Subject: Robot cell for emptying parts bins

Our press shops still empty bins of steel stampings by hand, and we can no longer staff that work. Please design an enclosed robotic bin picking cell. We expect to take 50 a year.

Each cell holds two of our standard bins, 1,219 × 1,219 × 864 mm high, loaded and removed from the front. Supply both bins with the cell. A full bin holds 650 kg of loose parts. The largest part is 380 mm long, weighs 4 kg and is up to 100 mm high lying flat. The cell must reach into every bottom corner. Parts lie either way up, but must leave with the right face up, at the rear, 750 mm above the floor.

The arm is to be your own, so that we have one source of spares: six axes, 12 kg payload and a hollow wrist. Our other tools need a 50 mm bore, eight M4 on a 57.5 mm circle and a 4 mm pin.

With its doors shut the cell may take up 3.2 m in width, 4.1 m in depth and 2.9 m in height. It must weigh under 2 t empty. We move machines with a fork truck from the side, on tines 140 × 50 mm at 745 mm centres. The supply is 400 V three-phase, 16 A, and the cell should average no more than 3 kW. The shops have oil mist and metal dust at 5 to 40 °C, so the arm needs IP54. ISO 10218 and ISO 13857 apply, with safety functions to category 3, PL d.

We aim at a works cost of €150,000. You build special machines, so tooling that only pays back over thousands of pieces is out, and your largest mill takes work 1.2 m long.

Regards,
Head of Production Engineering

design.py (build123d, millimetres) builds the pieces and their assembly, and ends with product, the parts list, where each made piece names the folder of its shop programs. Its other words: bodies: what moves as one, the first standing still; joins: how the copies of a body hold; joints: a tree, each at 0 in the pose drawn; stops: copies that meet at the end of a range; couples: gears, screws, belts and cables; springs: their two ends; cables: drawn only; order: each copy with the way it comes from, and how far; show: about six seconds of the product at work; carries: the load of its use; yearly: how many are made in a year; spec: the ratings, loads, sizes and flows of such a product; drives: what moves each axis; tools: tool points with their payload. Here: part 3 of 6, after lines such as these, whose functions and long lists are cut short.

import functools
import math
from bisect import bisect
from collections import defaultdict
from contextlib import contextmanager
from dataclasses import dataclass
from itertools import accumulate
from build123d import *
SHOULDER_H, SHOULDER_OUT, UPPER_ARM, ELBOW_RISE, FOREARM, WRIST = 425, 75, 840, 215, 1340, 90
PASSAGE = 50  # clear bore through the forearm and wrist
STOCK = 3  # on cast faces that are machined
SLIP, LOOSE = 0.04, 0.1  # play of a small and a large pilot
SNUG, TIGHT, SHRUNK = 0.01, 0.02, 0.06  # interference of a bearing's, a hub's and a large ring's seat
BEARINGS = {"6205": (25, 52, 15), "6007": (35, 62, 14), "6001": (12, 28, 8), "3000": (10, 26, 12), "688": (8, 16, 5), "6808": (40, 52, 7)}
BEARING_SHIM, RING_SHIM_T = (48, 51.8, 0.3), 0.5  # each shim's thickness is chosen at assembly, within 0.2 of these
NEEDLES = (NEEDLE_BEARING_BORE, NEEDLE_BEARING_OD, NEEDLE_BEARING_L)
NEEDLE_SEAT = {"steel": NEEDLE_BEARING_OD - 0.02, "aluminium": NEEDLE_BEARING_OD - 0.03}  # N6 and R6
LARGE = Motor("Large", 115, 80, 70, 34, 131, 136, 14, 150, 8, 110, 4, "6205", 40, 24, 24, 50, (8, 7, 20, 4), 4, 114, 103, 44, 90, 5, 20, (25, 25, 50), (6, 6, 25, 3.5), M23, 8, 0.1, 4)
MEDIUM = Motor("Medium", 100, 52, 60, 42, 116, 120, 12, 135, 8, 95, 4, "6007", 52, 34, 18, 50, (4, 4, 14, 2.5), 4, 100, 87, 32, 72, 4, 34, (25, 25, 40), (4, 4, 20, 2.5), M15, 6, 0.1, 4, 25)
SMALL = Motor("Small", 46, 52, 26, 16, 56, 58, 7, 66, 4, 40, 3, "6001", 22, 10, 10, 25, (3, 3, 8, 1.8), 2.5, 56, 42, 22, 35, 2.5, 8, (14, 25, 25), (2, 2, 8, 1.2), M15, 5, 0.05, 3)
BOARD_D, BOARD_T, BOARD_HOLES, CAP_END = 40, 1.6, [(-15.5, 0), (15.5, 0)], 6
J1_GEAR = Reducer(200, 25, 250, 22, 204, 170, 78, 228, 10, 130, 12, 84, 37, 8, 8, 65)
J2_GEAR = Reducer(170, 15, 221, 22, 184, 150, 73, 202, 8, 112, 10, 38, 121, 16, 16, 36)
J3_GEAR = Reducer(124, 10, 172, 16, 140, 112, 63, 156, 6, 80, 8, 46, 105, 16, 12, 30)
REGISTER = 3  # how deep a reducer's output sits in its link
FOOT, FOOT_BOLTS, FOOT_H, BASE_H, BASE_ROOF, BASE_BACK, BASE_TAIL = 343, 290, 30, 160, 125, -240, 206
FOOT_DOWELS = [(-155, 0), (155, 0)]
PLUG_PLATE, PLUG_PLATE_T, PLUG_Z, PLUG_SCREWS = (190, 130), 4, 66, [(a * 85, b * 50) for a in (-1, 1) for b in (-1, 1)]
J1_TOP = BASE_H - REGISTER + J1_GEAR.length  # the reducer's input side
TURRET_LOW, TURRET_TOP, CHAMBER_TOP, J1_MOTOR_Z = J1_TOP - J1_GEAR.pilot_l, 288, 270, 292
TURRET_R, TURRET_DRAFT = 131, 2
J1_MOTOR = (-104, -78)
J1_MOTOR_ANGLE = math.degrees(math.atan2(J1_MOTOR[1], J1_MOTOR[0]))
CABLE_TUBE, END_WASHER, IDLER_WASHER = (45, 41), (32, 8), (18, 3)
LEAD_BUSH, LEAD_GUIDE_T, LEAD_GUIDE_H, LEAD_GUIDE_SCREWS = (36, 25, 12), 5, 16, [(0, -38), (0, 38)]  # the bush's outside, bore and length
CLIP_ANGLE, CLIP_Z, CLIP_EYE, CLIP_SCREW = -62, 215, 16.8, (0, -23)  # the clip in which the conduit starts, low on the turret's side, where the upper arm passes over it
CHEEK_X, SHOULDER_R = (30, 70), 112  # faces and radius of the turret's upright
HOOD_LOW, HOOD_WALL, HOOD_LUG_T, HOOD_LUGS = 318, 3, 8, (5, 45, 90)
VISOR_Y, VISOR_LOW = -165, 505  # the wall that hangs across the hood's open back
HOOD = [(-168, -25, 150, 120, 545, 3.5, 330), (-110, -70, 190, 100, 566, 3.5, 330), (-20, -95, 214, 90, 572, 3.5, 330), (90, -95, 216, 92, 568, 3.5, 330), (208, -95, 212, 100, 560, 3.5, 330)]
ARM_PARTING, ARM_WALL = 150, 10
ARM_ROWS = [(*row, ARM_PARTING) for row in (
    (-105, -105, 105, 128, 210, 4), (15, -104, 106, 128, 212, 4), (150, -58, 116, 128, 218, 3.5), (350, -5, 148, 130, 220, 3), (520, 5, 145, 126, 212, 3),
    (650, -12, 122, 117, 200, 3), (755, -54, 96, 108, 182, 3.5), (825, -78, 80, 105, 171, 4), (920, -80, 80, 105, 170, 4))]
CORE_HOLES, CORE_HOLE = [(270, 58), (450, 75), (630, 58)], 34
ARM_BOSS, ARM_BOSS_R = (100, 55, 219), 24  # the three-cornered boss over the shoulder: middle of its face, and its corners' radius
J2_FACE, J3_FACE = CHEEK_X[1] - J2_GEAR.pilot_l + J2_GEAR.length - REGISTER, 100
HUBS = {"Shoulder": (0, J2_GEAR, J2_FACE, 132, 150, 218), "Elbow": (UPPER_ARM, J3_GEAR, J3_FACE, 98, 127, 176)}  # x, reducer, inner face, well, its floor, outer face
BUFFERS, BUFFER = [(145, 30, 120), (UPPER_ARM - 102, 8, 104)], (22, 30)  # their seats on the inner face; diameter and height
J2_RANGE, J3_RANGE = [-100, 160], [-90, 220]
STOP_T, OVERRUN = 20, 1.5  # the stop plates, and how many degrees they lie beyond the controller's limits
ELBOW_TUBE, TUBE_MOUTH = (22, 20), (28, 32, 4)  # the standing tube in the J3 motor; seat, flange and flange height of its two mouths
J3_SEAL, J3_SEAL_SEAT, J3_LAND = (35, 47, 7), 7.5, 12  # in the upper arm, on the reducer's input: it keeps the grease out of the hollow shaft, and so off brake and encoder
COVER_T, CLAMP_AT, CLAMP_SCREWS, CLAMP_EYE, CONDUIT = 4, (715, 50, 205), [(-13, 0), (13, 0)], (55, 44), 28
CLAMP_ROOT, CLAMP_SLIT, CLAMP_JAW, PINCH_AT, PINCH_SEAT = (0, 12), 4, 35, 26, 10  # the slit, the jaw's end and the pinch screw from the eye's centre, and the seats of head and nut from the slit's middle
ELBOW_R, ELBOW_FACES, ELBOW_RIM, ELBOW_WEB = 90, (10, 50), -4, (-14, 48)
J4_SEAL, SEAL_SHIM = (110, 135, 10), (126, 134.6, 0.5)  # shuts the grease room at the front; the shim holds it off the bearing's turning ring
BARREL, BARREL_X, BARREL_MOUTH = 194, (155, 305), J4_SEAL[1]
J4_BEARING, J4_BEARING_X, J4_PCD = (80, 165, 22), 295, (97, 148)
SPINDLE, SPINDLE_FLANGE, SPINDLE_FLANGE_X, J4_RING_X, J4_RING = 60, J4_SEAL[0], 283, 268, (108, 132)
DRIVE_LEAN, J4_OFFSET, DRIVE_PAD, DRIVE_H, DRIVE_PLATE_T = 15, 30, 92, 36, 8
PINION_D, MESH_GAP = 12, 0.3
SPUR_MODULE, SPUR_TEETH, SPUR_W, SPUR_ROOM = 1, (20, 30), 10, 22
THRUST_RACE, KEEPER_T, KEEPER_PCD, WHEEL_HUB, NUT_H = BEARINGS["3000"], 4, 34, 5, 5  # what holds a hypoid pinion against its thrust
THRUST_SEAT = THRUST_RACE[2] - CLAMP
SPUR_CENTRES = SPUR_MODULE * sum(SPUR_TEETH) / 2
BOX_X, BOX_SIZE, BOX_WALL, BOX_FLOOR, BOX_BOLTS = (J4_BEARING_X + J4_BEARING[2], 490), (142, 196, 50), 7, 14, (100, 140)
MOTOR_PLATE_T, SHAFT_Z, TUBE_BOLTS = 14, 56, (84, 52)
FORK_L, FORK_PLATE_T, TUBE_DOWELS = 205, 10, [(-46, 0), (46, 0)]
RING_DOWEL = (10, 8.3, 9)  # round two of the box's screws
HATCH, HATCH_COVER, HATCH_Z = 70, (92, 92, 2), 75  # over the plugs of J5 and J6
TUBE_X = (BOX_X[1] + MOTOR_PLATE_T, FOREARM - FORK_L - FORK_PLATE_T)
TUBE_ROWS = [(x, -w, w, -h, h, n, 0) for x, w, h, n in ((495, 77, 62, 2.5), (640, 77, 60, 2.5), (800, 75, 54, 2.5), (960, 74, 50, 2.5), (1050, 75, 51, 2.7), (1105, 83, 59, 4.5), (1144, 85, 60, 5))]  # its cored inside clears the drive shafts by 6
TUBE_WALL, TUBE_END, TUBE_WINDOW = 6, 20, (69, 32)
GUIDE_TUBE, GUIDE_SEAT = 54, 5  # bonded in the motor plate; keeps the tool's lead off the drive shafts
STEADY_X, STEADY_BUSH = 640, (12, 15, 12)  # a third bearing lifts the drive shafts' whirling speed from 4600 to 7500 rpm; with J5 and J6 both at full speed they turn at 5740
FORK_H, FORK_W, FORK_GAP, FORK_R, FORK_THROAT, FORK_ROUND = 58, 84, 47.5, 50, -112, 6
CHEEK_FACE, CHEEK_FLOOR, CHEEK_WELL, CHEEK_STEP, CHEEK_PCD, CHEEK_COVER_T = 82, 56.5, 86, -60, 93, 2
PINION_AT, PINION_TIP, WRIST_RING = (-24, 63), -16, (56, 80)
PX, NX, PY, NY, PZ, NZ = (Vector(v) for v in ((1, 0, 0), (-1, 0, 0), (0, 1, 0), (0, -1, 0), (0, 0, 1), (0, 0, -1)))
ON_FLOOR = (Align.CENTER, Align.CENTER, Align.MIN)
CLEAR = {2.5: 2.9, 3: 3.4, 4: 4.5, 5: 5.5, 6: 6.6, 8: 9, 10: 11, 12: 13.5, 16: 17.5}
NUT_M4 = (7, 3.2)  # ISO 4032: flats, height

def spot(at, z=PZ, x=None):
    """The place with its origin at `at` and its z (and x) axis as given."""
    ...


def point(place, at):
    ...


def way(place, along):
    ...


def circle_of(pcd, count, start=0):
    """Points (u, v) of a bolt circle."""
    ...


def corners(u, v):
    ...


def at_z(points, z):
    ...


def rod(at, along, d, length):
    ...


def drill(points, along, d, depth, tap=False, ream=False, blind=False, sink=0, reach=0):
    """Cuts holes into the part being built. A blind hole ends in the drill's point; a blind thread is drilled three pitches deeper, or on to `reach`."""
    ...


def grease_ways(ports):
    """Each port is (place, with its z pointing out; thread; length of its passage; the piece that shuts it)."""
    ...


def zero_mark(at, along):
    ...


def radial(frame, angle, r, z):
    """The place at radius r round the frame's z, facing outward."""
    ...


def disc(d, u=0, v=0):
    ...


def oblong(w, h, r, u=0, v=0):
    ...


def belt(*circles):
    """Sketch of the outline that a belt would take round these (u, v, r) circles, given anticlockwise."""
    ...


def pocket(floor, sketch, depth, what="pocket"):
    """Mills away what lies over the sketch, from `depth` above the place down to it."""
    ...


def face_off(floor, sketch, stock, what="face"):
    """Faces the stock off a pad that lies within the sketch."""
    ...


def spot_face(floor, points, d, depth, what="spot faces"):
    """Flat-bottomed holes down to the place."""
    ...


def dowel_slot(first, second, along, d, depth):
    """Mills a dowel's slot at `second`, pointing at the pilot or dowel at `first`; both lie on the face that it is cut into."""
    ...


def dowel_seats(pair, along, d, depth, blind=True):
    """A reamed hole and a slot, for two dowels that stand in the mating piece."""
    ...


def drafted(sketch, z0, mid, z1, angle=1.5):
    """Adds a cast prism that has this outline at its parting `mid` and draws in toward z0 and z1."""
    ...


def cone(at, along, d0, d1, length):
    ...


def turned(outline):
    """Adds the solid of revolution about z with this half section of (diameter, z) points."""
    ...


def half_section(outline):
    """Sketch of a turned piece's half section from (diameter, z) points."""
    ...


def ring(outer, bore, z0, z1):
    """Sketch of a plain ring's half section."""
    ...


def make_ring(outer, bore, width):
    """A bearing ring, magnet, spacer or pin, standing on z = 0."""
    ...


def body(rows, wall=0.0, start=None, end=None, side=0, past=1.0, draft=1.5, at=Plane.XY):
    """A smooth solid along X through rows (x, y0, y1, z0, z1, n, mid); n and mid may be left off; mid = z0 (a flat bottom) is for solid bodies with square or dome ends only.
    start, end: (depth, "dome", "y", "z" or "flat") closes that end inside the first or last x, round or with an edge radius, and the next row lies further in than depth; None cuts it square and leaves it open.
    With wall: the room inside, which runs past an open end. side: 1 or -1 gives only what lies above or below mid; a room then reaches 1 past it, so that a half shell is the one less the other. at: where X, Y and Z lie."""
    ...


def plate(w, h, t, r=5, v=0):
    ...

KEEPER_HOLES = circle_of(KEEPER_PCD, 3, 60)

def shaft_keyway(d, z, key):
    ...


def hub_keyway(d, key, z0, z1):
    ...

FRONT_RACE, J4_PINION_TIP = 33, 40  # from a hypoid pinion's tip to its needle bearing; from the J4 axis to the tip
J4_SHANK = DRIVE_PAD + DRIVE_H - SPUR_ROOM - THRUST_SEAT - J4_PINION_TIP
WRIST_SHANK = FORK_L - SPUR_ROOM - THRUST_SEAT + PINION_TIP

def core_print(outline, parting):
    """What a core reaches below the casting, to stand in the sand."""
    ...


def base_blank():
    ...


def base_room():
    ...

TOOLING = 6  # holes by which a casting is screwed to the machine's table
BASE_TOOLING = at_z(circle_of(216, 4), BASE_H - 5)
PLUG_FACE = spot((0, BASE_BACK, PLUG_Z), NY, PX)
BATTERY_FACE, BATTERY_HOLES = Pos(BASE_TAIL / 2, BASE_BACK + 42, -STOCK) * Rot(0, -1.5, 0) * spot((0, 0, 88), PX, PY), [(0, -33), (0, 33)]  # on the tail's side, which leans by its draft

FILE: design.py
def make_arm_base():
    with BuildPart() as base:
        add(base_blank())
        add(base_room(), mode=Mode.SUBTRACT)
        face_off(spot((0, 0, 0), NZ, PX), oblong(FOOT + 6, FOOT + 84, 5, 0, 39), STOCK, "foot")
        pocket(spot((0, 0, BASE_ROOF), NZ), disc(172), STOCK, "seat of the reducer's screws")
        face_off(Pos(0, 0, BASE_H), disc(204), STOCK, "top")
        pocket(Pos(0, 0, BASE_H - REGISTER), disc(J1_GEAR.carrier), REGISTER, "register")
        pocket(Pos(0, 0, BASE_ROOF - 1), disc(CABLE_TUBE[0]), BASE_H - REGISTER - BASE_ROOF + 1, "seat of the cable tube")
        spot_face(Pos(0, 0, FOOT_H), corners(FOOT_BOLTS, FOOT_BOLTS), 44, STOCK)
        for up in (PZ, NZ):
            pocket(spot((0, BASE_BACK - 12, PLUG_Z), up, PX), oblong(236, 24, 11), 77, "face of the plug plate")
        drill(at_z(corners(FOOT_BOLTS, FOOT_BOLTS), FOOT_H), NZ, CLEAR[16], FOOT_H)
        drill(at_z(J1_GEAR.hub_holes, BASE_H - REGISTER), NZ, CLEAR[12], BASE_H - REGISTER - BASE_ROOF)
        dowel_seats(at_z(FOOT_DOWELS, 0), PZ, 12, 15)
        dowel_slot(*at_z([(0, 0), (J1_GEAR.dowel, 0)], BASE_H - REGISTER), NZ, 8, 12)
        zero_mark((138, 0, BASE_H - 20), NX)
        drill(BASE_TOOLING, NZ, TOOLING, BASE_H - 10 - BASE_ROOF)
        drill([point(PLUG_FACE, (u, v, 0)) for u, v in PLUG_SCREWS], PY, 5, 9, tap=True, blind=True)
        drill([BATTERY_FACE.position], way(BATTERY_FACE, NZ), 10, 16)
        drill([point(BATTERY_FACE, hole) for hole in BATTERY_HOLES], way(BATTERY_FACE, NZ), 4, 9, tap=True, blind=True)
    return base.part


def make_cable_tube():
    (outer, bore), low, top = CABLE_TUBE, BASE_ROOF - 4, TURRET_TOP - 3
    with BuildPart() as tube:
        turned([(bore + 7, low), (outer + 9, low), (outer + 9, BASE_ROOF), (outer + SHRUNK, BASE_ROOF), (outer + SHRUNK, BASE_H), (outer - 0.1, BASE_H + 1), (outer - 0.1, top - 1),
                (outer - 1, top), (bore + 1, top), (bore, top - 1), (bore, low + 6), (bore + 2, low + 2)])
    return tube.part


def make_lead_guide():
    """Turns with the turret. Its skirt hangs in the standing tube and covers that edge; its bush holds the leads on the axis, so that they twist below it and rub nowhere."""
    (seat, bore, length), skirt = LEAD_BUSH, CABLE_TUBE[1] - 2
    floor, (back, front) = LEAD_GUIDE_H - length, LEAD_GUIDE_SCREWS
    with BuildPart() as guide:
        extrude(belt((*back, 8), (0, 0, 21), (*front, 8), (0, 0, 21)), LEAD_GUIDE_T, dir=PZ)
        revolve(half_section([(0, -12), (skirt - 1, -12), (skirt, -11), (skirt, 0), (42, 0), (42, LEAD_GUIDE_H), (0, LEAD_GUIDE_H)]), Axis.Z)
        with BuildSketch(Plane.XZ):
            with BuildLine():
                Polyline((bore / 2 + 1, floor), (seat / 2, floor), (seat / 2, LEAD_GUIDE_H - 1), (seat / 2 + 0.6, LEAD_GUIDE_H), (0, LEAD_GUIDE_H), (0, -12), (skirt / 2 - 2.5, -12))
                RadiusArc((skirt / 2 - 2.5, -12), (bore / 2 + 1, floor), 40)
            make_face()
        revolve(axis=Axis.Z, mode=Mode.SUBTRACT)
        drill(at_z(LEAD_GUIDE_SCREWS, 0), PZ, CLEAR[5], LEAD_GUIDE_T)
    return guide.part


def make_lead_bush():
    """Slit rubber bush, drawn as it sits: squeezed round the leads by its seat."""
    outside, bore, length = LEAD_BUSH
    with BuildPart() as bush:
        revolve(ring(outside + 0.4, bore, 0, length), Axis.Z)
        fillet(bush.edges().filter_by(GeomType.CIRCLE).sort_by(SortBy.RADIUS)[:2], 3)
    return bush.part


SOCKET_AT, SOCKET_HOLES, SOCKET_CUT = (-40, 40), corners(32, 83), (35, 60)  # heavy-duty housing, size 10 B; a finger goes between the two hoods' levers
SOCKET_BODY, SOCKET_H, HOOD_LEVERS, BASE_PLUG_H, BASE_PLUG_GLAND = (43, 73, 4), 26, (57, 94), 52, (0, -66, 58)


def make_plug_plate():
    with BuildPart() as cover:
        plate(*PLUG_PLATE, PLUG_PLATE_T, 8)
        for u in SOCKET_AT:
            extrude(oblong(*SOCKET_CUT, 3, u), PLUG_PLATE_T, dir=PZ, mode=Mode.SUBTRACT)
        drill(at_z(PLUG_SCREWS, 0), PZ, CLEAR[5], PLUG_PLATE_T)
        drill([(u + a, b, 0) for u in SOCKET_AT for a, b in SOCKET_HOLES], PZ, 4, PLUG_PLATE_T, tap=True)
    return cover.part


def make_base_socket():
    with BuildPart() as socket:
        plate(SOCKET_BODY[0], 93, 4, 3)
        extrude(oblong(*SOCKET_BODY), SOCKET_H, dir=PZ)
        extrude(oblong(SOCKET_CUT[0] - 1, SOCKET_CUT[1] - 1, 3), 14, dir=NZ)
        drill(at_z(SOCKET_HOLES, 0), PZ, CLEAR[4], 4)
    return socket.part


def make_base_plug():
    """Hood with its gland pointing down, on the socket's origin. Its two levers are drawn shut, without the studs that they hook."""
    wide, long = HOOD_LEVERS
    with BuildPart() as hood:
        for s in (-1, 1):
            extrude(Pos(0, 0, SOCKET_H - 12) * (oblong(wide, 28, 4, 0, s * (long / 2 - 14)) - oblong(*SOCKET_BODY)), 22, dir=PZ)
        extrude(Pos(0, 0, SOCKET_H) * oblong(*SOCKET_BODY), BASE_PLUG_H, dir=PZ)
        fillet(hood.edges().group_by(Axis.Z)[-1], 3)
        add(rod(BASE_PLUG_GLAND, PY, 30, 32))
    return hood.part


def make_battery_box():
    with BuildPart() as box:
        plate(56, 76, 4, 3)
        plate(56, 56, 60, 5)
        drill(at_z(BATTERY_HOLES, 0), PZ, CLEAR[4], 4)
    return box.part


J2_INNER, J2_OUTER = spot((CHEEK_X[0], SHOULDER_OUT, SHOULDER_H), NX, PY), spot((CHEEK_X[1], SHOULDER_OUT, SHOULDER_H), PX, PY)
TURRET_TOOLING = at_z([(68, -91), (113, -16), (-68, 91)], TURRET_TOP)
J1_MOTOR_FACE = Pos(*J1_MOTOR, J1_MOTOR_Z)
CLIP_FACE = Rot(0, 0, CLIP_ANGLE) * Pos(TURRET_R, 0, TURRET_LOW - STOCK) * Rot(0, -TURRET_DRAFT, 0) * spot((0, 0, CLIP_Z - TURRET_LOW + STOCK), PX, NY)  # the side leans by its draft; the clip's tab points up
HOOD_SCREWS = [(98 * math.cos(math.radians(a)), -98 * math.sin(math.radians(a))) for a in HOOD_LUGS]
TURRET_PORTS = [  # J1's grease goes in low and comes out high, on the far side; then J2's
    (radial(Location(), -40, 130, J1_TOP + 5), 6, 34, "Grease nipple"), (radial(Location(), 120, 129.2, CHAMBER_TOP - 6), 8, 33, "Grease plug M8"),
    (radial(J2_OUTER, 180, SHOULDER_R + 0.2, -28), 6, 61, "Grease nipple"), (radial(J2_OUTER, 112.5, SHOULDER_R, -28), 8, 61, "Grease plug M8")]


@functools.cache
def turret_blank():
    low, top, (x0, x1) = TURRET_LOW - STOCK, SHOULDER_H + SHOULDER_R, CHEEK_X
    lean = (top - TURRET_TOP) * math.tan(math.radians(1.2))
    with BuildPart() as casting:
        drafted(belt((0, 0, TURRET_R), (*J1_MOTOR, 91)), low, low, TURRET_TOP, TURRET_DRAFT)
        drafted(belt(((x0 + x1) / 2, 60, 36), ((x0 + x1) / 2, SHOULDER_OUT + SHOULDER_R - 14, 36)), low, low, TURRET_TOP - 1, 2)
        add(cone((*J1_MOTOR, TURRET_TOP - 1), PZ, 176, 172, J1_MOTOR_Z + STOCK - TURRET_TOP + 1))
        with BuildSketch(Plane.YZ.offset(x0 - 20)):
            add(belt((SHOULDER_OUT, SHOULDER_H, SHOULDER_R), (SHOULDER_OUT, 0, SHOULDER_R + 11)))
        upright = extrude(amount=x1 - x0 + 40, mode=Mode.PRIVATE)
        with BuildSketch(Plane.XZ):
            Polygon((x0 - 1.5 - lean, TURRET_TOP - 4), (x1 + 1.5 + lean, TURRET_TOP - 4), (x1 + 1.5, top + 1), (x0 - 1.5, top + 1), align=None)
        add(upright & extrude(amount=400, both=True, mode=Mode.PRIVATE))
        add(cone((*J1_MOTOR, J1_MOTOR_Z - LARGE.nose_end), PZ, 73, 76, LARGE.nose_end + 5), mode=Mode.SUBTRACT)
    return casting.part


@functools.cache
def turret_room():
    low, d = TURRET_LOW - STOCK, J1_GEAR.pilot - 2 * STOCK
    with BuildPart() as room:
        add(cone((0, 0, low), PZ, d, d - 5, CHAMBER_TOP - STOCK - low))
        fillet(room.edges().group_by(Axis.Z)[-1], 4)
        core_print(disc(d), low)
    return room.part


def make_turret():
    under = spot((0, 0, TURRET_LOW), NZ, PX)
    with BuildPart() as turret:
        add(turret_blank())
        add(turret_room(), mode=Mode.SUBTRACT)
        face_off(under, oblong(340, 395, 5, -32, -20), STOCK, "underside")
        pocket(spot((0, 0, CHAMBER_TOP), NZ), disc(J1_GEAR.pilot), CHAMBER_TOP - TURRET_LOW, "gear chamber")
        pocket(spot((0, 0, CHAMBER_TOP + 8), NZ), disc(62), 8, "seal seat")
        pocket(spot((0, 0, TURRET_TOP + 1), NZ), disc(CABLE_TUBE[0] + 1), TURRET_TOP + 1 - CHAMBER_TOP - 8, "way of the cable tube")
        pocket(J1_MOTOR_FACE, disc(180), STOCK, "face of the J1 motor")
        pocket(J1_MOTOR_FACE * Pos(0, 0, -5), disc(LARGE.pilot), 5, "motor pilot")
        pocket(J1_MOTOR_FACE * Pos(0, 0, -LARGE.nose_end - 10), disc(82), LARGE.nose_end + 5, "pinion well")
        for face in (J2_INNER, J2_OUTER):
            pocket(face, disc(2 * SHOULDER_R + 16), 8, "shoulder face")
        pocket(J2_OUTER * Pos(0, 0, -J2_GEAR.pilot_l - 1), disc(J2_GEAR.pilot), J2_GEAR.pilot_l + 1, "reducer pilot")
        pocket(J2_OUTER * Pos(0, 0, CHEEK_X[0] - CHEEK_X[1] - 1), disc(LARGE.pilot), CHEEK_X[1] - CHEEK_X[0] - J2_GEAR.pilot_l, "motor pilot")
        drill([point(Rot(0, 0, J1_MOTOR_ANGLE), (u, v, TURRET_LOW)) for u, v in J1_GEAR.case_holes], PZ, 10, 21, tap=True, blind=True)
        drill(TURRET_TOOLING, NZ, TOOLING + 2, TURRET_TOP - TURRET_LOW + STOCK)
        drill([point(J1_MOTOR_FACE, (u, v, 0)) for u, v in LARGE.bolts], NZ, 8, 14, tap=True, blind=True)
        drill([point(CLIP_FACE, CLIP_SCREW)], way(CLIP_FACE, NZ), 6, 10, tap=True, blind=True)
        drill(at_z(LEAD_GUIDE_SCREWS, TURRET_TOP), NZ, 5, 9, tap=True, blind=True)
        drill([point(J2_INNER, (u, v, 0)) for u, v in LARGE.bolts], PX, 8, 14, tap=True, blind=True)
        drill([point(J2_OUTER, (u, v, 0)) for u, v in J2_GEAR.case_holes], NX, 8, 16, tap=True, blind=True)
        drill([point(J2_INNER, (u, v, 0)) for u, v in HOOD_SCREWS], PX, 5, 10, tap=True, blind=True)
        grease_ways(TURRET_PORTS)
        zero_mark((TURRET_R, 0, TURRET_LOW + 10), NX)
    return turret.part


def make_conduit_clip():
    """Rubber-lined clip round x; band and lining as one."""
    with BuildPart() as clip:
        add(rod((-7.5, 0, CLIP_EYE), PX, 2 * CLIP_EYE - 0.4, 15))
        extrude(oblong(15, 30, 6, 0, -15), 2, dir=PZ)
        add(rod((-8, 0, CLIP_EYE), PX, CONDUIT, 16), mode=Mode.SUBTRACT)
        drill(at_z([CLIP_SCREW], 0), PZ, 6.4, 2)
    return clip.part


def make_hood():
    """Covers both turret motors; it is open below, toward the upright and, under its visor, at the back."""
    shape = dict(end=(70, "dome"), draft=0, at=Plane((0, 0, 0), x_dir=PY, z_dir=PZ))
    edge = CHEEK_X[0]
    with BuildPart() as hood:
        add(body(HOOD, **shape))
        add(body(HOOD, HOOD_WALL, **shape), mode=Mode.SUBTRACT)
        add(body(HOOD, HOOD_WALL / 2, **shape) & Solid.make_box(400, HOOD_WALL, 100, Plane((-300, VISOR_Y, VISOR_LOW))))
        with BuildSketch(Plane.YZ.offset(edge)):
            Polygon((VISOR_Y, VISOR_LOW), (VISOR_Y, 600), (260, 600), (260, HOOD_LOW), (20, HOOD_LOW), (-15, 385), align=None)
        extrude(amount=-300, mode=Mode.INTERSECT)
        lugs = [extrude(J2_INNER * belt((u, v, 9), (1.8 * u, 1.8 * v, 26)), HOOD_LUG_T, dir=NX, mode=Mode.PRIVATE) for u, v in HOOD_SCREWS]
        add([lug & body(HOOD, HOOD_WALL / 2, **shape) & Solid.make_box(99, 400, 300, Plane((0, 20, HOOD_LOW))) for lug in lugs])
        drill([point(J2_INNER, (u, v, 0)) for u, v in HOOD_SCREWS], NX, CLEAR[5], HOOD_LUG_T + 1)
        drill([point(J2_INNER, (u, v, 20)) for u, v in HOOD_SCREWS], NX, 11, 240)  # for the driver
    return hood.part


# ---------------------------------------------------------------- upper arm
def core_prints():
    return [cone((x, y, ARM_PARTING - 6), NZ, CORE_HOLE + 3, CORE_HOLE - 5, 62) for x, y in CORE_HOLES]

@functools.cache
def upper_arm_blank():
    """The outside of the casting, with its hubs and their wells."""
    with BuildPart() as blank:
        add(body(ARM_ROWS, start=(105, "z"), end=(80, "z"), draft=2.5))
        for x, gear, inner, well, floor, outer in HUBS.values():
            add(cone((x, 0, ARM_PARTING - 4), NZ, gear.body + 2, gear.body - 2, ARM_PARTING - 4 - inner + STOCK))
            add(cone((x, 0, ARM_PARTING + 4), PZ, well + 30, well + 25, outer + STOCK - ARM_PARTING - 4))
            add(cone((x, 0, ARM_PARTING + STOCK), PZ, well - 11, well - 6, outer - ARM_PARTING + 1), mode=Mode.SUBTRACT)
        extrude(Pos(*CLAMP_AT[:2], ARM_PARTING + 24) * oblong(50, 26, 13), CLAMP_AT[2] + STOCK - ARM_PARTING - 24, dir=PZ, taper=3)
        add([cone((x, y, z + 20), NZ, 30, 26, 20 + STOCK) for x, y, z in BUFFERS])
        extrude(Pos(ARM_BOSS) * Pos(0, 0, -10) * belt(*[(u, v, 6) for u, v in circle_of(2 * (ARM_BOSS_R - 6), 3)]), 10, dir=PZ, taper=5)
    return blank.part


@functools.cache
def upper_arm_room():
    inside = body(ARM_ROWS, ARM_WALL, start=(105, "z"), end=(80, "z"), draft=2.5)
    with BuildPart() as span:
        drafted(oblong(UPPER_ARM, 400, 5, UPPER_ARM / 2), ARM_PARTING - 60, ARM_PARTING, ARM_PARTING + 90, 2)
        for x, gear, *_ in HUBS.values():
            add(cone((x, 0, ARM_PARTING), PZ, gear.body - 8, gear.body - 2, 91), mode=Mode.SUBTRACT)
            add(cone((x, 0, ARM_PARTING), NZ, gear.body - 8, gear.body + 44, 61), mode=Mode.SUBTRACT)
    return max((inside & span.part).solids(), key=lambda solid: solid.volume).fuse(*core_prints())


ARM_TOOLING = at_z([(135, -5), *CORE_HOLES], 224)


def cover_screws(well):
    return circle_of(well + 13, 3, 60)


def make_upper_arm():
    with BuildPart() as arm:
        add(upper_arm_blank())
        add(upper_arm_room(), mode=Mode.SUBTRACT)
        for x, gear, inner, well, floor, outer in HUBS.values():
            pocket(spot((x, 0, inner), NZ), disc(gear.body + 6), STOCK, "hub face")
            pocket(spot((x, 0, inner + REGISTER), NZ), disc(gear.carrier), REGISTER, "register")
            pocket(Pos(x, 0, outer), disc(well + 32), 2 * STOCK, "cover face")
            pocket(Pos(x, 0, floor), disc(well), outer - floor, "well")
            drill([(x + u, v, floor) for u, v in gear.hub_holes], NZ, CLEAR[gear.hub_screw], floor - inner - REGISTER)
            dowel_slot(*at_z([(x, 0), (x, -gear.dowel)], inner + REGISTER), PZ, 8, 12)
            drill([(x + u, v, outer) for u, v in cover_screws(well)], NZ, 5, 11, tap=True, blind=True)
        drill(ARM_TOOLING, NZ, TOOLING, 40)
        drill([(*ARM_TOOLING[0][:2], 120)], PZ, TOOLING, 30)
        pocket(spot((UPPER_ARM, 0, J3_FACE + REGISTER + J3_SEAL_SEAT), NZ), disc(J3_SEAL[1]), J3_SEAL_SEAT, "seal seat")
        pocket(Pos(UPPER_ARM, 0, J3_FACE + REGISTER - 1), disc(TUBE_MOUTH[0]), HUBS["Elbow"][4] - J3_FACE - REGISTER + 1, "seat of the cable tube")
        for seat in BUFFERS:
            pocket(spot(seat, NZ), disc(32), STOCK, "seat of a buffer")
        drill(BUFFERS, PZ, 12, 24, tap=True)
        pocket(Pos(*CLAMP_AT), oblong(56, 32, 16), STOCK, "clamp pad")
        drill([point(Pos(*CLAMP_AT), (u, v, 0)) for u, v in CLAMP_SCREWS], NZ, 5, 12, tap=True, blind=True)
    return arm.part


def make_buffer():
    """Steel stop pin in a polyurethane sleeve, on an M12 stud; it is renewed once it has struck its stop plate."""
    d, high = BUFFER
    with BuildPart() as buffer:
        revolve(half_section([(0, -13), (12, -13), (12, 0), (d, 0), (d, high - 3), (d - 6, high), (0, high)]), Axis.Z)
    return buffer.part


def stop_of(gear, pin, span, count):
    """A reducer's stop plate: the radius at which its buffer runs, the two angles at which that is stopped, and the case screws that hold the plate."""
    at = math.degrees(math.atan2(pin[1], pin[0]))
    start, end = (at - span[0] + OVERRUN) % 360, (at - span[1] - OVERRUN) % 360
    end += 360 * (end < start)
    middle = Vector(1, 0).rotate(Axis.Z, (start + end) / 2)
    return gear, math.hypot(*pin), start, end, sorted(gear.case_holes, key=lambda hole: -middle.dot(Vector(hole)))[:count]


STOPS = {"J2": stop_of(J2_GEAR, (-BUFFERS[0][1], BUFFERS[0][0]), J2_RANGE, 7), "J3": stop_of(J3_GEAR, (-BUFFERS[1][1], BUFFERS[1][0] - UPPER_ARM), J3_RANGE, 6)}


def make_stop_plate(axis):
    """Lies on a reducer's flange, under its screws, with a horn for each end of the buffer's travel."""
    gear, run, start, end, holes = STOPS[axis]
    rim, tip, face = gear.flange / 2 + 2, run + 14, BUFFER[0] / 2
    horn = lambda angle, hand, corners_: [Vector(u, hand * v).rotate(Axis.Z, angle) for u, v in corners_]
    middle = sum((Vector(hole) for hole in holes), Vector())
    middle, half = math.degrees(math.atan2(middle.Y, middle.X)), 180 / gear.case_count * len(holes)
    front, back = [(rim - 10, face), (tip, face)], [(tip, face + 22), (rim - 35, face + 65)]
    with BuildPart() as stop:
        with BuildSketch():
            Circle(rim)
            Polygon((0, 0), *[Vector(2 * rim, 0).rotate(Axis.Z, middle + k * half / 2) for k in range(-2, 3)], align=None, mode=Mode.INTERSECT)
            if end - start > 80:
                Polygon(*horn(start, 1, front + back), align=None)
                Polygon(*horn(end, -1, front + back)[::-1], align=None)
            else:  # the two horns are one
                Polygon(*horn(start, 1, front), *horn(end, -1, front)[::-1], align=None)
            Circle(gear.body / 2 + 0.5, mode=Mode.SUBTRACT)
        extrude(amount=STOP_T)
        drill(at_z(holes, STOP_T), NZ, CLEAR[gear.case_screw], STOP_T)
    return stop.part


MOUTHS = {"Tube seat": (16, ELBOW_TUBE[0] - SHRUNK - TIGHT), "Tube bush": (CAP_END, ELBOW_TUBE[0] + 0.2)}  # length and bore: one grips the tube in the upper arm, the other turns on it with the motor's cap
ELBOW_TUBE_Z = (ELBOW_FACES[0] - MEDIUM.board - CAP_END + 0.5, HUBS["Elbow"][4])


def make_elbow_tube():
    """Stands still in the J3 motor's shaft, 1.5 clear all round, and keeps the harness off it."""
    with BuildPart() as tube:
        revolve(ring(*ELBOW_TUBE, 0, ELBOW_TUBE_Z[1] - ELBOW_TUBE_Z[0]), Axis.Z)
    return tube.part


def make_tube_mouth(name):
    """Carries an end of the elbow tube, and flares so that the cables meet no edge."""
    (seat, flange, high), (length, bore), way_through = TUBE_MOUTH, MOUTHS[name], ELBOW_TUBE[1] - 0.2
    with BuildPart() as mouth:
        turned([(bore + 0.8, -length), (seat - 0.8, -length), (seat + SHRUNK, 0.5 - length), (seat + SHRUNK, 0), (flange, 0), (flange, high), (seat, high),
                (way_through + 3, high - 1), (way_through, 1), (way_through, 0), (bore, 0), (bore, 0.4 - length)])
    return mouth.part


def make_hub_cover(hub):
    well = HUBS[hub][3]
    with BuildPart() as cover:
        Cylinder(well / 2 + 13, COVER_T, align=ON_FLOOR)
        if hub == "Elbow":
            Cylinder(CONDUIT / 2 + 0.5, 3 * COVER_T, mode=Mode.SUBTRACT)
        drill(at_z(cover_screws(well), 0), PZ, CLEAR[5], COVER_T)
    return cover.part


CLAMP_STEM = Vector(0, *CLAMP_ROOT) - Vector(0, *CLAMP_EYE)
PINCH = spot((0, *CLAMP_EYE), CLAMP_STEM.cross(PX), PX) * Pos(0, -PINCH_AT, 0)  # on the pinch screw, in the slit; its y points at the eye


def make_harness_clamp():
    """Its eye is slit along the stem; a screw and a captive nut draw the jaw onto the conduit."""
    flats, _ = NUT_M4
    with BuildPart() as clamp:
        extrude(oblong(46, 22, 11), 10, dir=PZ)
        extrude(Plane.YZ * belt((*CLAMP_ROOT, 9), (*CLAMP_EYE, CONDUIT / 2 + 6)), 6, both=True)
        add(rod((-14, *CLAMP_EYE), PX, CONDUIT + 12, 28))
        add(rod((-15, *CLAMP_EYE), PX, CONDUIT, 30), mode=Mode.SUBTRACT)
        with BuildSketch(Plane(PINCH * spot((0, PINCH_AT, 0), PX, NY))):
            SlotCenterPoint((CLAMP_JAW / 2, 0), (CLAMP_JAW + CLAMP_SLIT / 2, 0), CLAMP_SLIT)
            with Locations((CLAMP_JAW, 0)):
                Rectangle(CLAMP_SLIT, CONDUIT, align=(Align.MIN, Align.MIN))
        extrude(amount=15, both=True, mode=Mode.SUBTRACT)
        with BuildSketch(Plane(PINCH * spot((0, 0, -PINCH_SEAT), NZ, PY))):
            RegularPolygon(flats / 2 + 0.15, 6, major_radius=False)
        extrude(amount=10, mode=Mode.SUBTRACT)
        add(rod(point(PINCH, (0, 0, PINCH_SEAT)), way(PINCH, PZ), 8, 10), mode=Mode.SUBTRACT)
        drill([point(PINCH, (0, 0, PINCH_SEAT))], way(PINCH, NZ), CLEAR[4], 2 * PINCH_SEAT)
        drill(at_z(CLAMP_SCREWS, 0), PZ, CLEAR[5], 10)
    return clamp.part


# ---------------------------------------------------------------- elbow
J4_AXIS = spot((0, ELBOW_RISE, 0), PX, PY)  # its z is the elbow's x
DOWN_LEFT = Vector(0, -math.cos(math.radians(DRIVE_LEAN)), -math.sin(math.radians(DRIVE_LEAN)))
DRIVE = spot((J4_RING_X - MESH_GAP - PINION_D / 2, ELBOW_RISE, 0), DOWN_LEFT, NX) * Pos(0, J4_OFFSET, 0)  # z down the J4 pinion, y outward, x backward
DRIVE_SIZE, DRIVE_MID = (100, 60), 19
DRIVE_BOLTS = [(DRIVE_MID + u, v) for u, v in corners(86, 47)]
DRIVE_DOWELS = [(DRIVE_MID - 45, 12), (DRIVE_MID + 45, -12)]  # they fix the spur pair's centres
DRIVE_PORTS = [(Pos(-12, v, DRIVE_PLATE_T), 6, DRIVE_PLATE_T, "Grease plug M6") for v in (-6, 6)]
SHROUD_X, SHROUD_Z, SHROUD_INLET = (-40, 184), (-20, 188), (144, 88)
SHROUD_SCREWS, SHROUD_OUT = [0, 38], 118


def square_ends(x0, x1, lean=1.2):
    """The block between two faces that lie STOCK beyond x0 and x1 at a height of 60, and lean for draft."""
    low, high = [STOCK + (60 - z) * math.tan(math.radians(lean)) for z in (0, 120)]
    with BuildSketch(Plane.XZ) as ends:
        Polygon((x0 - low, 0), (x0 - high, -120), (x1 + high, -120), (x1 + low, 0), (x1 + high, 120), (x0 - high, 120), align=None)
    with BuildPart() as block:
        extrude(ends.sketch, 400, both=True)
    return block.part


@functools.cache
def elbow_blank():
    x0, x1 = BARREL_X
    with BuildPart() as blank:
        revolve(J4_AXIS * half_section([(0, x0 - 9), (BARREL - 44, x0 - 9), (BARREL - 6, x0 + 14), (BARREL, x0 + 50), (BARREL, x1 + 9), (0, x1 + 9)]), Axis((0, ELBOW_RISE, 0), PX))
        add(square_ends(x0, x1), mode=Mode.INTERSECT)
        drafted(belt((20, 10, 62), (x1 - 45, 140, 35), (x0 + 35, 138, 25)), ELBOW_WEB[0], 0, ELBOW_WEB[1], 4)
        drafted(disc(2 * ELBOW_R), ELBOW_RIM - STOCK, 0, ELBOW_FACES[1] + STOCK, 2)
        add(cone((0, 0, 0), NZ, 146, 150, 30), mode=Mode.SUBTRACT)
        add(cone((0, 0, ELBOW_FACES[0] + 4), PZ, 84, 88, 48), mode=Mode.SUBTRACT)
        pad = [DRIVE * Wire.make_polygon([(DRIVE_MID + a * w, y, z) for a, z in ((-1, top), (1, top), (1, DRIVE_PAD + STOCK), (-1, DRIVE_PAD + STOCK))]) for w, y, top in ((52, 33, 35), (56, -42, 10))]
        add(Solid.make_loft(pad, ruled=True))
    return blank.part


@functools.cache
def elbow_room():
    x0, x1 = BARREL_X
    with BuildPart() as room:
        revolve(J4_AXIS * half_section([(0, x0 - 45), (60, x0 - 45), (64, x0 - 43), (64, x0 + 16), (140, x0 + 18), (164, x0 + 34), (164, x1 - 46), (BARREL_MOUTH - 6, x1 - 32), (BARREL_MOUTH - 6, x1 + 45), (BARREL_MOUTH - 10, x1 + 47), (0, x1 + 47)]), Axis((0, ELBOW_RISE, 0), PX))
    return room.part


MOTOR_COVER_SCREWS, ELBOW_TOOLING = circle_of(168, 4)[1:], at_z([(108, 15), (72, 86), (195, 85)], ELBOW_WEB[1])
ELBOW_PORTS = [  # J3's grease, then J4's
    (radial(Location(), 202.5, ELBOW_R - 0.7, 24), 6, 46, "Grease nipple"), (radial(Location(), 112.5, ELBOW_R - 0.7, 24), 8, 46, "Grease plug M8"),
    (radial(J4_AXIS, -45, BARREL / 2, 240), 6, 19, "Grease nipple"), (radial(J4_AXIS, 45, BARREL / 2, 240), 8, 19, "Grease plug M8")]


def make_elbow():
    (inner, outer), (x0, x1) = ELBOW_FACES, BARREL_X
    back, front = J4_AXIS * Pos(0, 0, x0) * Rot(180, 0, 0), J4_AXIS * Pos(0, 0, x1)
    with BuildPart() as elbow:
        add(elbow_blank())
        add(elbow_room(), mode=Mode.SUBTRACT)
        pocket(Pos(0, 0, outer), disc(2 * ELBOW_R + 4), STOCK, "reducer face")
        pocket(Pos(0, 0, outer - J3_GEAR.pilot_l - 1), disc(J3_GEAR.pilot), J3_GEAR.pilot_l + 1, "reducer pilot")
        pocket(spot((0, 0, ELBOW_RIM), NZ), disc(2 * ELBOW_R + 10), 10, "rim")
        pocket(spot((0, 0, inner), NZ), disc(158), inner - ELBOW_RIM, "motor face")
        pocket(Pos(0, 0, inner - 1), disc(MEDIUM.pilot), outer - J3_GEAR.pilot_l - inner, "motor pilot")
        pocket(front, disc(BARREL + 4), 6, "front face")
        pocket(J4_AXIS * Pos(0, 0, J4_BEARING_X), disc(J4_BEARING[1] + SLIP), x1 - J4_BEARING_X, "bearing seat")
        pocket(J4_AXIS * Pos(0, 0, x1 - 38), disc(BARREL_MOUTH), 28, "mouth, with the seal's seat")
        pocket(back * Pos(0, 0, -3), disc(116), 9, "rear recess")
        pocket(back * Pos(0, 0, -11), disc(80), 8, "seal seat")
        pocket(back * Pos(0, 0, -20), disc(70), 9, "way of the spindle")
        pocket(DRIVE * Pos(0, 0, DRIVE_PAD), oblong(DRIVE_SIZE[0] + 20, 82, 11, DRIVE_MID, -4), 18, "drive pad")
        pocket(DRIVE * Pos(0, 0, 62), disc(28), DRIVE_PAD - 62, "seat of the drive's nose")
        drill(ELBOW_TOOLING, NZ, TOOLING + 2, ELBOW_WEB[1] - ELBOW_WEB[0])
        drill(at_z(J3_GEAR.case_holes, outer), NZ, 6, 14, tap=True, blind=True)
        drill(at_z(MEDIUM.bolts, inner), PZ, 8, 16, tap=True, blind=True)
        drill(at_z(MOTOR_COVER_SCREWS, ELBOW_RIM), PZ, 4, 10, tap=True, blind=True)
        drill([point(J4_AXIS, (u, v, J4_BEARING_X)) for u, v in circle_of(J4_PCD[1], 10, 18)], NX, 5, 11, tap=True, blind=True)
        drill([point(DRIVE, (u, v, DRIVE_PAD)) for u, v in DRIVE_BOLTS], -DOWN_LEFT, 5, 9, tap=True, blind=True)
        grease_ways(ELBOW_PORTS)
        zero_mark((x1 - 8, ELBOW_RISE + BARREL / 2, 0), NY)
    return elbow.part


def make_j4_bearing(outer):
    bore, outside, width = J4_BEARING
    with BuildPart() as race:
        revolve(ring(outside, 124.3, 0, width) if outer else ring(123.7, bore, 0, width), Axis.Z)
        if outer:
            drill(at_z(circle_of(J4_PCD[1], 10, 18), 0), PZ, CLEAR[5], width)
            spot_face(Pos(0, 0, width - 6), circle_of(J4_PCD[1], 10, 18), 9.5, 6)
        else:
            drill(at_z(circle_of(J4_PCD[0], 10, 18), 0), PZ, 5, width, tap=True)
    return race.part


def make_seal_shim():
    bore, outside, thick = SEAL_SHIM
    with BuildPart() as shim:
        revolve(ring(outside, bore, 0, thick), Axis.Z)
    return shim.part


def make_spindle():
    tail, seat, spigot = BARREL_X[0], SPINDLE_FLANGE_X + RING_SHIM_T, J4_BEARING[0] - SLIP
    with BuildPart() as spindle:
        turned([(PASSAGE + 3, tail), (SPINDLE - 2, tail), (SPINDLE, tail + 2), (SPINDLE, seat), (SPINDLE_FLANGE - 2, seat), (SPINDLE_FLANGE, seat + 2), (SPINDLE_FLANGE, J4_BEARING_X), (spigot, J4_BEARING_X), (spigot, J4_BEARING_X + 7),
                (spigot - 2, J4_BEARING_X + 8), (PASSAGE + 3, J4_BEARING_X + 8), (PASSAGE, J4_BEARING_X + 6.5), (PASSAGE, tail + 1.5)])
        drill(at_z(circle_of(J4_PCD[0], 10, 18), J4_BEARING_X), NZ, CLEAR[5], J4_BEARING_X - seat)
    return spindle.part


def gear_room(mouth):
    """Mills the room of a spur pair and the seat of the wheel's thrust bearing. The wheel lies on the place's z, its pinion toward +x."""
    floor, (pinion, wheel) = mouth * Pos(0, 0, -SPUR_ROOM), (SPUR_MODULE * teeth / 2 + 2.5 for teeth in SPUR_TEETH)
    pocket(floor, belt((0, 0, wheel), (SPUR_CENTRES, 0, pinion)) + [disc(11, u, v) for u, v in KEEPER_HOLES], SPUR_ROOM, "gear room")
    pocket(floor * Pos(0, 0, -THRUST_SEAT), disc(THRUST_RACE[1]), THRUST_SEAT, "bearing seat")
    drill([point(floor, hole) for hole in KEEPER_HOLES], way(floor, NZ), 3, 7.5, tap=True, blind=True)


def make_drive_housing():
    """The J4 pinion's own housing, which comes off with its motor."""
    top, seat, step = DRIVE_PAD + DRIVE_H, J4_PINION_TIP + J4_SHANK, J4_PINION_TIP + FRONT_RACE + NEEDLES[2] + 1
    with BuildPart() as housing:
        extrude(Pos(0, 0, DRIVE_PAD - 20) * oblong(*DRIVE_SIZE, 6, DRIVE_MID), DRIVE_H + 20, dir=PZ)
        gear_room(Pos(0, 0, top))
        pocket(Pos(0, 0, step), disc(20), seat - step, "way of the pinion")
        drill([(0, 0, step)], NZ, NEEDLE_SEAT["aluminium"], step - DRIVE_PAD + 20, ream=True)
        pocket(spot((0, 0, DRIVE_PAD), NZ, PX), oblong(DRIVE_SIZE[0] + 24, DRIVE_SIZE[1] + 24, 11, DRIVE_MID) - disc(28 - SLIP), 20, "round the nose")
        drill(at_z(DRIVE_BOLTS, top), NZ, CLEAR[5], DRIVE_H)
        drill(at_z(DRIVE_DOWELS, top), NZ, 4, 9.5, ream=True, blind=True)
        drill([(u, DRIVE_SIZE[1] / 2, DRIVE_PAD + 8) for u in SHROUD_SCREWS], NY, 5, 9, tap=True, blind=True)
    return housing.part


def make_drive_plate():
    with BuildPart() as lid:
        extrude(oblong(*DRIVE_SIZE, 6, DRIVE_MID), DRIVE_PLATE_T, dir=PZ)
        pocket(Pos(0, 0, -0.5), disc(SMALL.pilot, SPUR_CENTRES), DRIVE_PLATE_T + 0.5, "motor pilot")
        drill(at_z(DRIVE_BOLTS, 0), PZ, CLEAR[5], DRIVE_PLATE_T)
        dowel_seats(at_z(DRIVE_DOWELS, 0), PZ, 4, 5.5)
        drill([place.position for place, *_ in DRIVE_PORTS], NZ, 6, DRIVE_PLATE_T, tap=True)
        drill([(u + SPUR_CENTRES, v, DRIVE_PLATE_T) for u, v in SMALL.bolts], NZ, 4, DRIVE_PLATE_T, tap=True)
    return lid.part


def make_elbow_shroud():
    """Covers the J4 drive and the harness; in the drive's coordinates, open toward the barrel."""
    (x0, x1), (z0, z1), y0 = SHROUD_X, SHROUD_Z, 22
    with BuildPart() as shroud:
        for wall, mode in ((0, Mode.ADD), (3, Mode.SUBTRACT)):
            tray = Solid.make_box(x1 - x0 - 2 * wall, SHROUD_OUT - y0, z1 - z0 - 2 * wall, Plane((x0 + wall, y0 - wall, z0 + wall)))
            add(tray.fillet(26 - wall, [e for e in tray.edges() if e.center().Y > y0]), mode=mode)
        add([rod((u, DRIVE_SIZE[1] / 2, DRIVE_PAD + 8), PY, 16, SHROUD_OUT - DRIVE_SIZE[1] / 2 - 1) for u in SHROUD_SCREWS])
        add(DRIVE.inverse() * rod((BARREL_X[0] - 6, ELBOW_RISE, 0), PX, BARREL + 5, 200), mode=Mode.SUBTRACT)
        add([rod((SPUR_CENTRES, 0, z1 - 20), PZ, SMALL.body + 6, 30), rod((*SHROUD_INLET, z1 - 16), PZ, 24, 26)], mode=Mode.SUBTRACT)  # the motor's tail; the harness
        drill([(u, SHROUD_OUT, DRIVE_PAD + 8) for u in SHROUD_SCREWS], NY, 10.5, SHROUD_OUT - DRIVE_SIZE[1] / 2 - 5)
        drill([(u, DRIVE_SIZE[1] / 2, DRIVE_PAD + 8) for u in SHROUD_SCREWS], PY, CLEAR[5], 5)
    return shroud.part


MOTOR_COVER_L, HARNESS_OUT = 176, 150


def make_elbow_motor_cover():
    """Stands on the elbow's rim (z = 0) over the J3 motor."""
    steps = ((148, 4, 30), (148, 84, 30), (134, 96, 26), (130, MOTOR_COVER_L - 8, 26), (116, MOTOR_COVER_L, 20))
    with BuildPart() as cover:
        loft([Pos(0, 0, z) * oblong(w, w, r) for w, z, r in steps], ruled=True)
        Cylinder(ELBOW_R - 1, 4, align=ON_FLOOR)
        loft([Pos(0, 0, z) * oblong(w, w, w / 2 - 44) for w, z in ((147, 68), (156, 72), (156, 80), (147, 84))], ruled=True)  # the band at its step
        loft([Pos(0, 0, z - 1.5 - 3.5 * (k == 0) - 1.5 * (k == 4)) * oblong(w - 6, w - 6, r - 3) for k, (w, z, r) in enumerate(steps)], ruled=True, mode=Mode.SUBTRACT)
        for vent in (spot((-60, -42, 42), NX, PZ), spot((8, 60, 42), PY, PZ)):
            extrude(vent * oblong(50, 16, 3), 20, dir=way(vent, PZ), mode=Mode.SUBTRACT)
        add(rod((50, 0, HARNESS_OUT), PX, 26, 30), mode=Mode.SUBTRACT)
        drill(at_z(MOTOR_COVER_SCREWS, 0), PZ, CLEAR[4], 4)
    return cover.part


# ---------------------------------------------------------------- forearm
BOX_L, BOX_DRAFT = BOX_X[1] - BOX_X[0], 1.2
BOX_DOWELS, HATCH_SCREWS = corners(*BOX_BOLTS)[::3], corners(HATCH + 10, HATCH + 10)


def box_top(z):
    """The place on the motor box's upper side, which leans by its draft."""
    return Pos(BOX_SIZE[0] / 2, 0, -STOCK) * Rot(0, -BOX_DRAFT, 0) * spot((0, 0, z + STOCK), PX, PZ)


@functools.cache
def motor_box_blank():
    """Its open end lies on z = 0, its floor toward +z."""
    with BuildPart() as blank:
        drafted(oblong(*BOX_SIZE), -STOCK, -STOCK, BOX_L - 5, BOX_DRAFT)
        fillet(blank.edges().group_by(Axis.Z)[-1], 8)
        add(cone((0, 0, BOX_L - 6), PZ, 118, 116, 6 + 5 + STOCK))
    return blank.part


@functools.cache
def motor_box_room():
    (w, h, r), deep = BOX_SIZE, BOX_L - BOX_FLOOR + STOCK - 2
    mouth = oblong(w - 2 * BOX_WALL, h - 2 * BOX_WALL, r - BOX_WALL)
    with BuildPart() as room:
        extrude(Pos(0, 0, -STOCK) * mouth, deep, dir=PZ, taper=1.3)
        fillet(room.edges().group_by(Axis.Z)[-1], 3)
        for u, v in corners(*BOX_BOLTS):  # ribs for the plate's screws
            extrude(Pos(0, 0, -STOCK) * belt((u, v, 11), (1.3 * u, 1.2 * v, 16)), BOX_L, dir=PZ, taper=-1.2, mode=Mode.SUBTRACT)
        extrude(box_top(HATCH_Z) * oblong(HATCH, HATCH, 12), BOX_WALL + 3, both=True)
        core_print(oblong(w - 2 * BOX_WALL - 14, h - 2 * BOX_WALL - 4, 56), -STOCK)
    return room.part


def make_motor_box():
    holes = circle_of(J4_PCD[0], 10, 18)
    with BuildPart() as box:
        add(motor_box_blank())
        add(motor_box_room(), mode=Mode.SUBTRACT)
        face_off(spot((0, 0, 0), NZ, PX), oblong(BOX_SIZE[0] + 4, BOX_SIZE[1] + 4, 5), STOCK, "open end")
        spot_face(spot((0, 0, BOX_L - BOX_FLOOR), NZ, PX), holes, 12, 2)
        face_off(Pos(0, 0, BOX_L + 5), disc(122), STOCK, "spigot's end")
        pocket(Pos(0, 0, BOX_L), disc(128) - disc(J4_BEARING[0] - SLIP), 5, "spigot")
        pocket(Pos(0, 0, BOX_L - BOX_FLOOR - 3), disc(PASSAGE + 4), BOX_FLOOR + 8, "passage")
        drill(at_z(holes, BOX_L), NZ, CLEAR[5], BOX_FLOOR)
        drill(at_z(corners(*BOX_BOLTS), 0), PZ, 8, 24, tap=True, blind=True)
        drill(at_z(BOX_DOWELS, 0), PZ, RING_DOWEL[0], RING_DOWEL[2] / 2 + 1, ream=True, blind=True)
        drill([point(box_top(HATCH_Z), hole) for hole in HATCH_SCREWS], way(box_top(HATCH_Z), NZ), 4, BOX_WALL + 1, tap=True)
        zero_mark(box_top(BOX_L - 18).position, way(box_top(0), NZ))
    return box.part


def make_hatch_cover():
    with BuildPart() as cover:
        plate(*HATCH_COVER, 6)
        drill(at_z(HATCH_SCREWS, 0), PZ, CLEAR[4], HATCH_COVER[2])
    return cover.part


def make_motor_plate():
    with BuildPart() as bulkhead:
        plate(*BOX_SIZE[:2], MOTOR_PLATE_T, BOX_SIZE[2])
        for d, v in ((SMALL.pilot, -SHAFT_Z), (PASSAGE, 0), (SMALL.pilot, SHAFT_Z)):
            pocket(Pos(0, 0, -0.5), disc(d, 0, v), MOTOR_PLATE_T + 0.5, "motor pilot" if v else "passage")
        pocket(Pos(0, 0, MOTOR_PLATE_T - GUIDE_SEAT), disc(GUIDE_TUBE + 0.3), GUIDE_SEAT, "seat of the guide tube")
        drill(at_z(corners(*BOX_BOLTS) + corners(*TUBE_BOLTS), 0), PZ, CLEAR[8], MOTOR_PLATE_T)
        drill([(u, v + s * SHAFT_Z, 0) for u, v in SMALL.bolts for s in (-1, 1)], PZ, 4, MOTOR_PLATE_T, tap=True)
        dowel_seats(at_z(TUBE_DOWELS, MOTOR_PLATE_T), NZ, 6, 10.5)
        dowel_seats([(u, -v, 0) for u, v in BOX_DOWELS], PZ, RING_DOWEL[0], RING_DOWEL[2] / 2)
    return bulkhead.part


SHAFT_SEAL = (12, 22, 7)


def make_fork_plate():
    """Shuts the grease rooms of the wrist's spur gears off from the forearm, with a seal on each drive shaft."""
    with BuildPart() as bulkhead:
        plate(2 * FORK_H, 2 * FORK_W, FORK_PLATE_T, FORK_ROUND)
        pocket(Pos(0, 0, -0.5), disc(GUIDE_TUBE + 0.3), FORK_PLATE_T + 0.5, "way of the guide tube")
        for s in (-1, 1):
            pocket(Pos(0, 0, FORK_PLATE_T - SHAFT_SEAL[2]), disc(SHAFT_SEAL[1], 0, s * SHAFT_Z), SHAFT_SEAL[2], "seal seat")
            drill([(0, s * SHAFT_Z, FORK_PLATE_T - SHAFT_SEAL[2])], NZ, 14, FORK_PLATE_T - SHAFT_SEAL[2])
        drill(at_z(corners(*TUBE_BOLTS), 0), PZ, CLEAR[8], FORK_PLATE_T)
        dowel_seats(at_z(TUBE_DOWELS, FORK_PLATE_T), NZ, 6, FORK_PLATE_T, blind=False)
    return bulkhead.part


def window_core(x0, x1):
    w, h = TUBE_WINDOW
    return body([(x, -w, w, -h, h, 2.6, 0) for x in (x0, (x0 + x1) / 2, x1)], draft=2)


@functools.cache
def forearm_blank():
    """x along the arm, z up."""
    return body(TUBE_ROWS, draft=2) & square_ends(*TUBE_X)


@functools.cache
def forearm_room():
    x0, x1 = TUBE_X[0] + TUBE_END, TUBE_X[1] - TUBE_END
    inside = body(TUBE_ROWS, TUBE_WALL, draft=2) & square_ends(x0 + STOCK, x1 - STOCK, 2)
    return inside.fuse(window_core(x0 - 70, x0 + 8) & square_ends(x0 - 62, x1, 3), window_core(x1 - 8, x1 + 70) & square_ends(x0, x1 + 62, 3))


TUBE_TOOLING, TUBE_PLUG_Z, HOLE_PLUG_L = [(570, 0), (1070, 0)], (60.5, 53), 4  # the holes are plugged, just under the skin


def make_forearm():
    with BuildPart() as tube:
        add(forearm_blank())
        add(forearm_room(), mode=Mode.SUBTRACT)
        for up in (PZ, NZ):
            drill(at_z(TUBE_TOOLING, 62 * up.Z), -up, TOOLING, 24)
        for x, out, dowel in zip(TUBE_X, (NX, PX), (15, 8)):
            for up in (PZ, NZ):
                pocket(spot((x, 0, 0), up, PX) * Pos(12 * out.X, 0, -0.2), oblong(24, 200, 11), 63, "end face")
            drill([(x, v, u) for u, v in corners(*TUBE_BOLTS)], -out, 8, TUBE_END + 2, tap=True)
            drill([(x, v, u) for u, v in TUBE_DOWELS], -out, 6, dowel, ream=True, blind=True)
    return tube.part


SHAFT_GAP, SHAFT_PLAY, SHAFT_RACE = 6, 0.5, BEARINGS["688"]  # between the motor's nose and the shaft; the end bearing's room to slide as the forearm grows
SHAFT_X = (BOX_X[1] + SMALL.nose_end + SHAFT_GAP, FOREARM - FORK_L + SPUR_ROOM + SHAFT_RACE[2])
SHAFT_L = SHAFT_X[1] - SHAFT_X[0]
SHAFT_KEYS = (6, SHAFT_L - SHAFT_RACE[2] - WHEEL_HUB - SPUR_W / 2)
SHAFT_SEATS = (SMALL.nose - TIGHT, SMALL.nose_seat, SHAFT_RACE[0] + SNUG)  # it slides on its key in the coupling
GUIDE_TUBE_L = FOREARM - FORK_L - TUBE_X[0] + 2 * GUIDE_SEAT - 0.4


def make_drive_shaft():
    (slide, seat, journal), shoulder, end = SHAFT_SEATS, SHAFT_KEYS[1] - SPUR_W / 2, SHAFT_L - SHAFT_RACE[2]
    with BuildPart() as shaft:
        turned([(0, 0), (9, 0), (slide, 0.5), (slide, 12), (12, 12), (12, shoulder), (seat, shoulder), (seat, end - 0.3), (9.4, end), (journal, end), (journal, SHAFT_L - 0.5), (7, SHAFT_L), (0, SHAFT_L)])
        for z in SHAFT_KEYS:
            shaft_keyway(10, z, SMALL.key)
    return shaft.part


def make_guide_tube():
    with BuildPart() as tube:
        revolve(ring(GUIDE_TUBE, PASSAGE, 0, GUIDE_TUBE_L), Axis.Z)
    return tube.part


def steady_outline():
    return belt((-SHAFT_Z, 0, 9), (0, 0, GUIDE_TUBE / 2 + 2.5), (SHAFT_Z, 0, 9), (0, 0, GUIDE_TUBE / 2 + 2.5))


def make_steady():
    """Bonded on the guide tube; it carries a bush for each drive shaft."""
    _, seat, thick = STEADY_BUSH
    with BuildPart() as steady:
        extrude(steady_outline(), thick, dir=PZ)
        pocket(Pos(0, 0, -0.5), disc(GUIDE_TUBE + LOOSE), thick + 0.5, "bore")
        drill([(s * SHAFT_Z, 0, thick) for s in (-1, 1)], NZ, seat, thick, ream=True)
    return steady.part


def make_steady_bush():
    bore, outside, length = STEADY_BUSH
    return make_ring(outside + 2 * TIGHT, bore + SLIP, length)


def make_coupling():
    bore, length = SMALL.nose, SMALL.nose_l + SHAFT_GAP + 12
    with BuildPart() as sleeve:
        turned([(bore + 0.8, 0), (17, 0), (18, 0.5), (18, length - 0.5), (17, length), (bore + 0.8, length), (bore, length - 0.4), (bore, 0.4)])
        hub_keyway(SMALL.nose, SMALL.key, 0, length)
    return sleeve.part


# ---------------------------------------------------------------- wrist
FORK_BACK = spot((-FORK_L, 0, 0), NX, PY)  # its y is the wrist's -z
FORK_TOUCH = math.atan2(FORK_H, -FORK_L) - math.acos(FORK_R / math.hypot(FORK_H, FORK_L))  # where the flank meets the cheek's round
FORK_FLANK = [(-FORK_L, FORK_H), (FORK_R * math.cos(FORK_TOUCH), FORK_R * math.sin(FORK_TOUCH))]


FORK_PORTS = [(place, 6, length, "Grease plug M6") for s in (-1, 1) for place, length in (  # two for each hypoid well and each spur room; a nipple is screwed in to fill them
    (radial(Location(), 45, FORK_R, s * 66), 12), (radial(Location(), -45, FORK_R, s * 66), 12),
    (spot((SPUR_ROOM / 2 - FORK_L, 0.3 - FORK_H, s * PINION_AT[1]), NY), 20), (spot((SPUR_ROOM / 2 - FORK_L, FORK_H - 0.3, s * SHAFT_Z), PY), 48))]


def fork_outline():
    (x0, y0), (x1, y1) = FORK_FLANK
    with BuildSketch() as outline:
        with BuildLine():
            Polyline((x1, y1), (x0, y0), (x0, -y0), (x1, -y1))
            ThreePointArc((x1, -y1), (FORK_R, 0), (x1, y1))
        make_face()
    return outline.sketch

def make_wrist_fork():
    with BuildPart() as fork:
        extrude(fork_outline(), FORK_W, both=True)
        fillet([e for e in fork.edges().filter_by(GeomType.LINE) if abs(e.center().Z) > FORK_W - 1 and abs(e.center().Y) > 1], FORK_ROUND)
        for s in (-1, 1):
            out = spot((0, 0, 0), PZ * s, PX)
            pocket(out * Pos(0, 0, CHEEK_FACE), oblong(140, 150, 11, CHEEK_STEP + 70), FORK_W - CHEEK_FACE, "cover face")
            pocket(out * Pos(0, 0, CHEEK_FLOOR), disc(CHEEK_WELL), CHEEK_FACE - CHEEK_FLOOR, "gear well")
            pocket(out * Pos(0, 0, RACE_LOW - BEARING_SHIM[2]), disc(BEARINGS["6808"][1]), CHEEK_FLOOR - RACE_LOW + BEARING_SHIM[2], "bearing seat")
            pocket(out * Pos(0, 0, FORK_GAP - 1), disc(48), CHEEK_FLOOR - 6 - FORK_GAP, "way of the trunnion")
            drill([(u, v, s * CHEEK_FACE) for u, v in circle_of(CHEEK_PCD, 4)], PZ * -s, 3, 7, tap=True, blind=True)
            axis = lambda x: (x, PINION_AT[0], s * PINION_AT[1])
            mouth, step = spot(axis(-FORK_L), NX, (0, -PINION_AT[0], s * (SHAFT_Z - PINION_AT[1]))), PINION_TIP - FRONT_RACE - NEEDLES[2] - 1
            gear_room(mouth)
            pocket(mouth * Pos(0, 0, -SPUR_ROOM - SHAFT_RACE[2] - SHAFT_PLAY), disc(SHAFT_RACE[1], SPUR_CENTRES), SHAFT_RACE[2] + SHAFT_PLAY, "bearing seat")
            drill([axis(PINION_TIP - WRIST_SHANK)], PX, 20, step - 3 - PINION_TIP + WRIST_SHANK, blind=True)
            drill([axis(step - 3)], PX, NEEDLE_SEAT["aluminium"], NEEDLES[2] + 5.5, ream=True, blind=True)
            drill([axis(PINION_TIP - FRONT_RACE + 1)], PX, 15, FRONT_RACE - 1, blind=True)
            pocket(spot((0, -0.5 * s, 0), PY * s, PX), oblong(190, 2 * FORK_GAP, 11, FORK_THROAT + 95), FORK_H + 3, "throat")
        pocket(FORK_BACK * Pos(0, 0, -FORK_L - FORK_THROAT - 1), disc(PASSAGE), FORK_L + FORK_THROAT + 1, "passage")
        pocket(FORK_BACK * Pos(0, 0, -GUIDE_SEAT), disc(GUIDE_TUBE + 0.3), GUIDE_SEAT, "seat of the guide tube")
        drill([(-FORK_L, u, v) for u, v in corners(*TUBE_BOLTS)], PX, CLEAR[8], FORK_L + FORK_THROAT)
        dowel_seats([(-FORK_L, u, v) for u, v in TUBE_DOWELS], PX, 6, 8)
        grease_ways(FORK_PORTS)
        zero_mark((FORK_R, 0, FORK_GAP + 5), NX)
    return fork.part
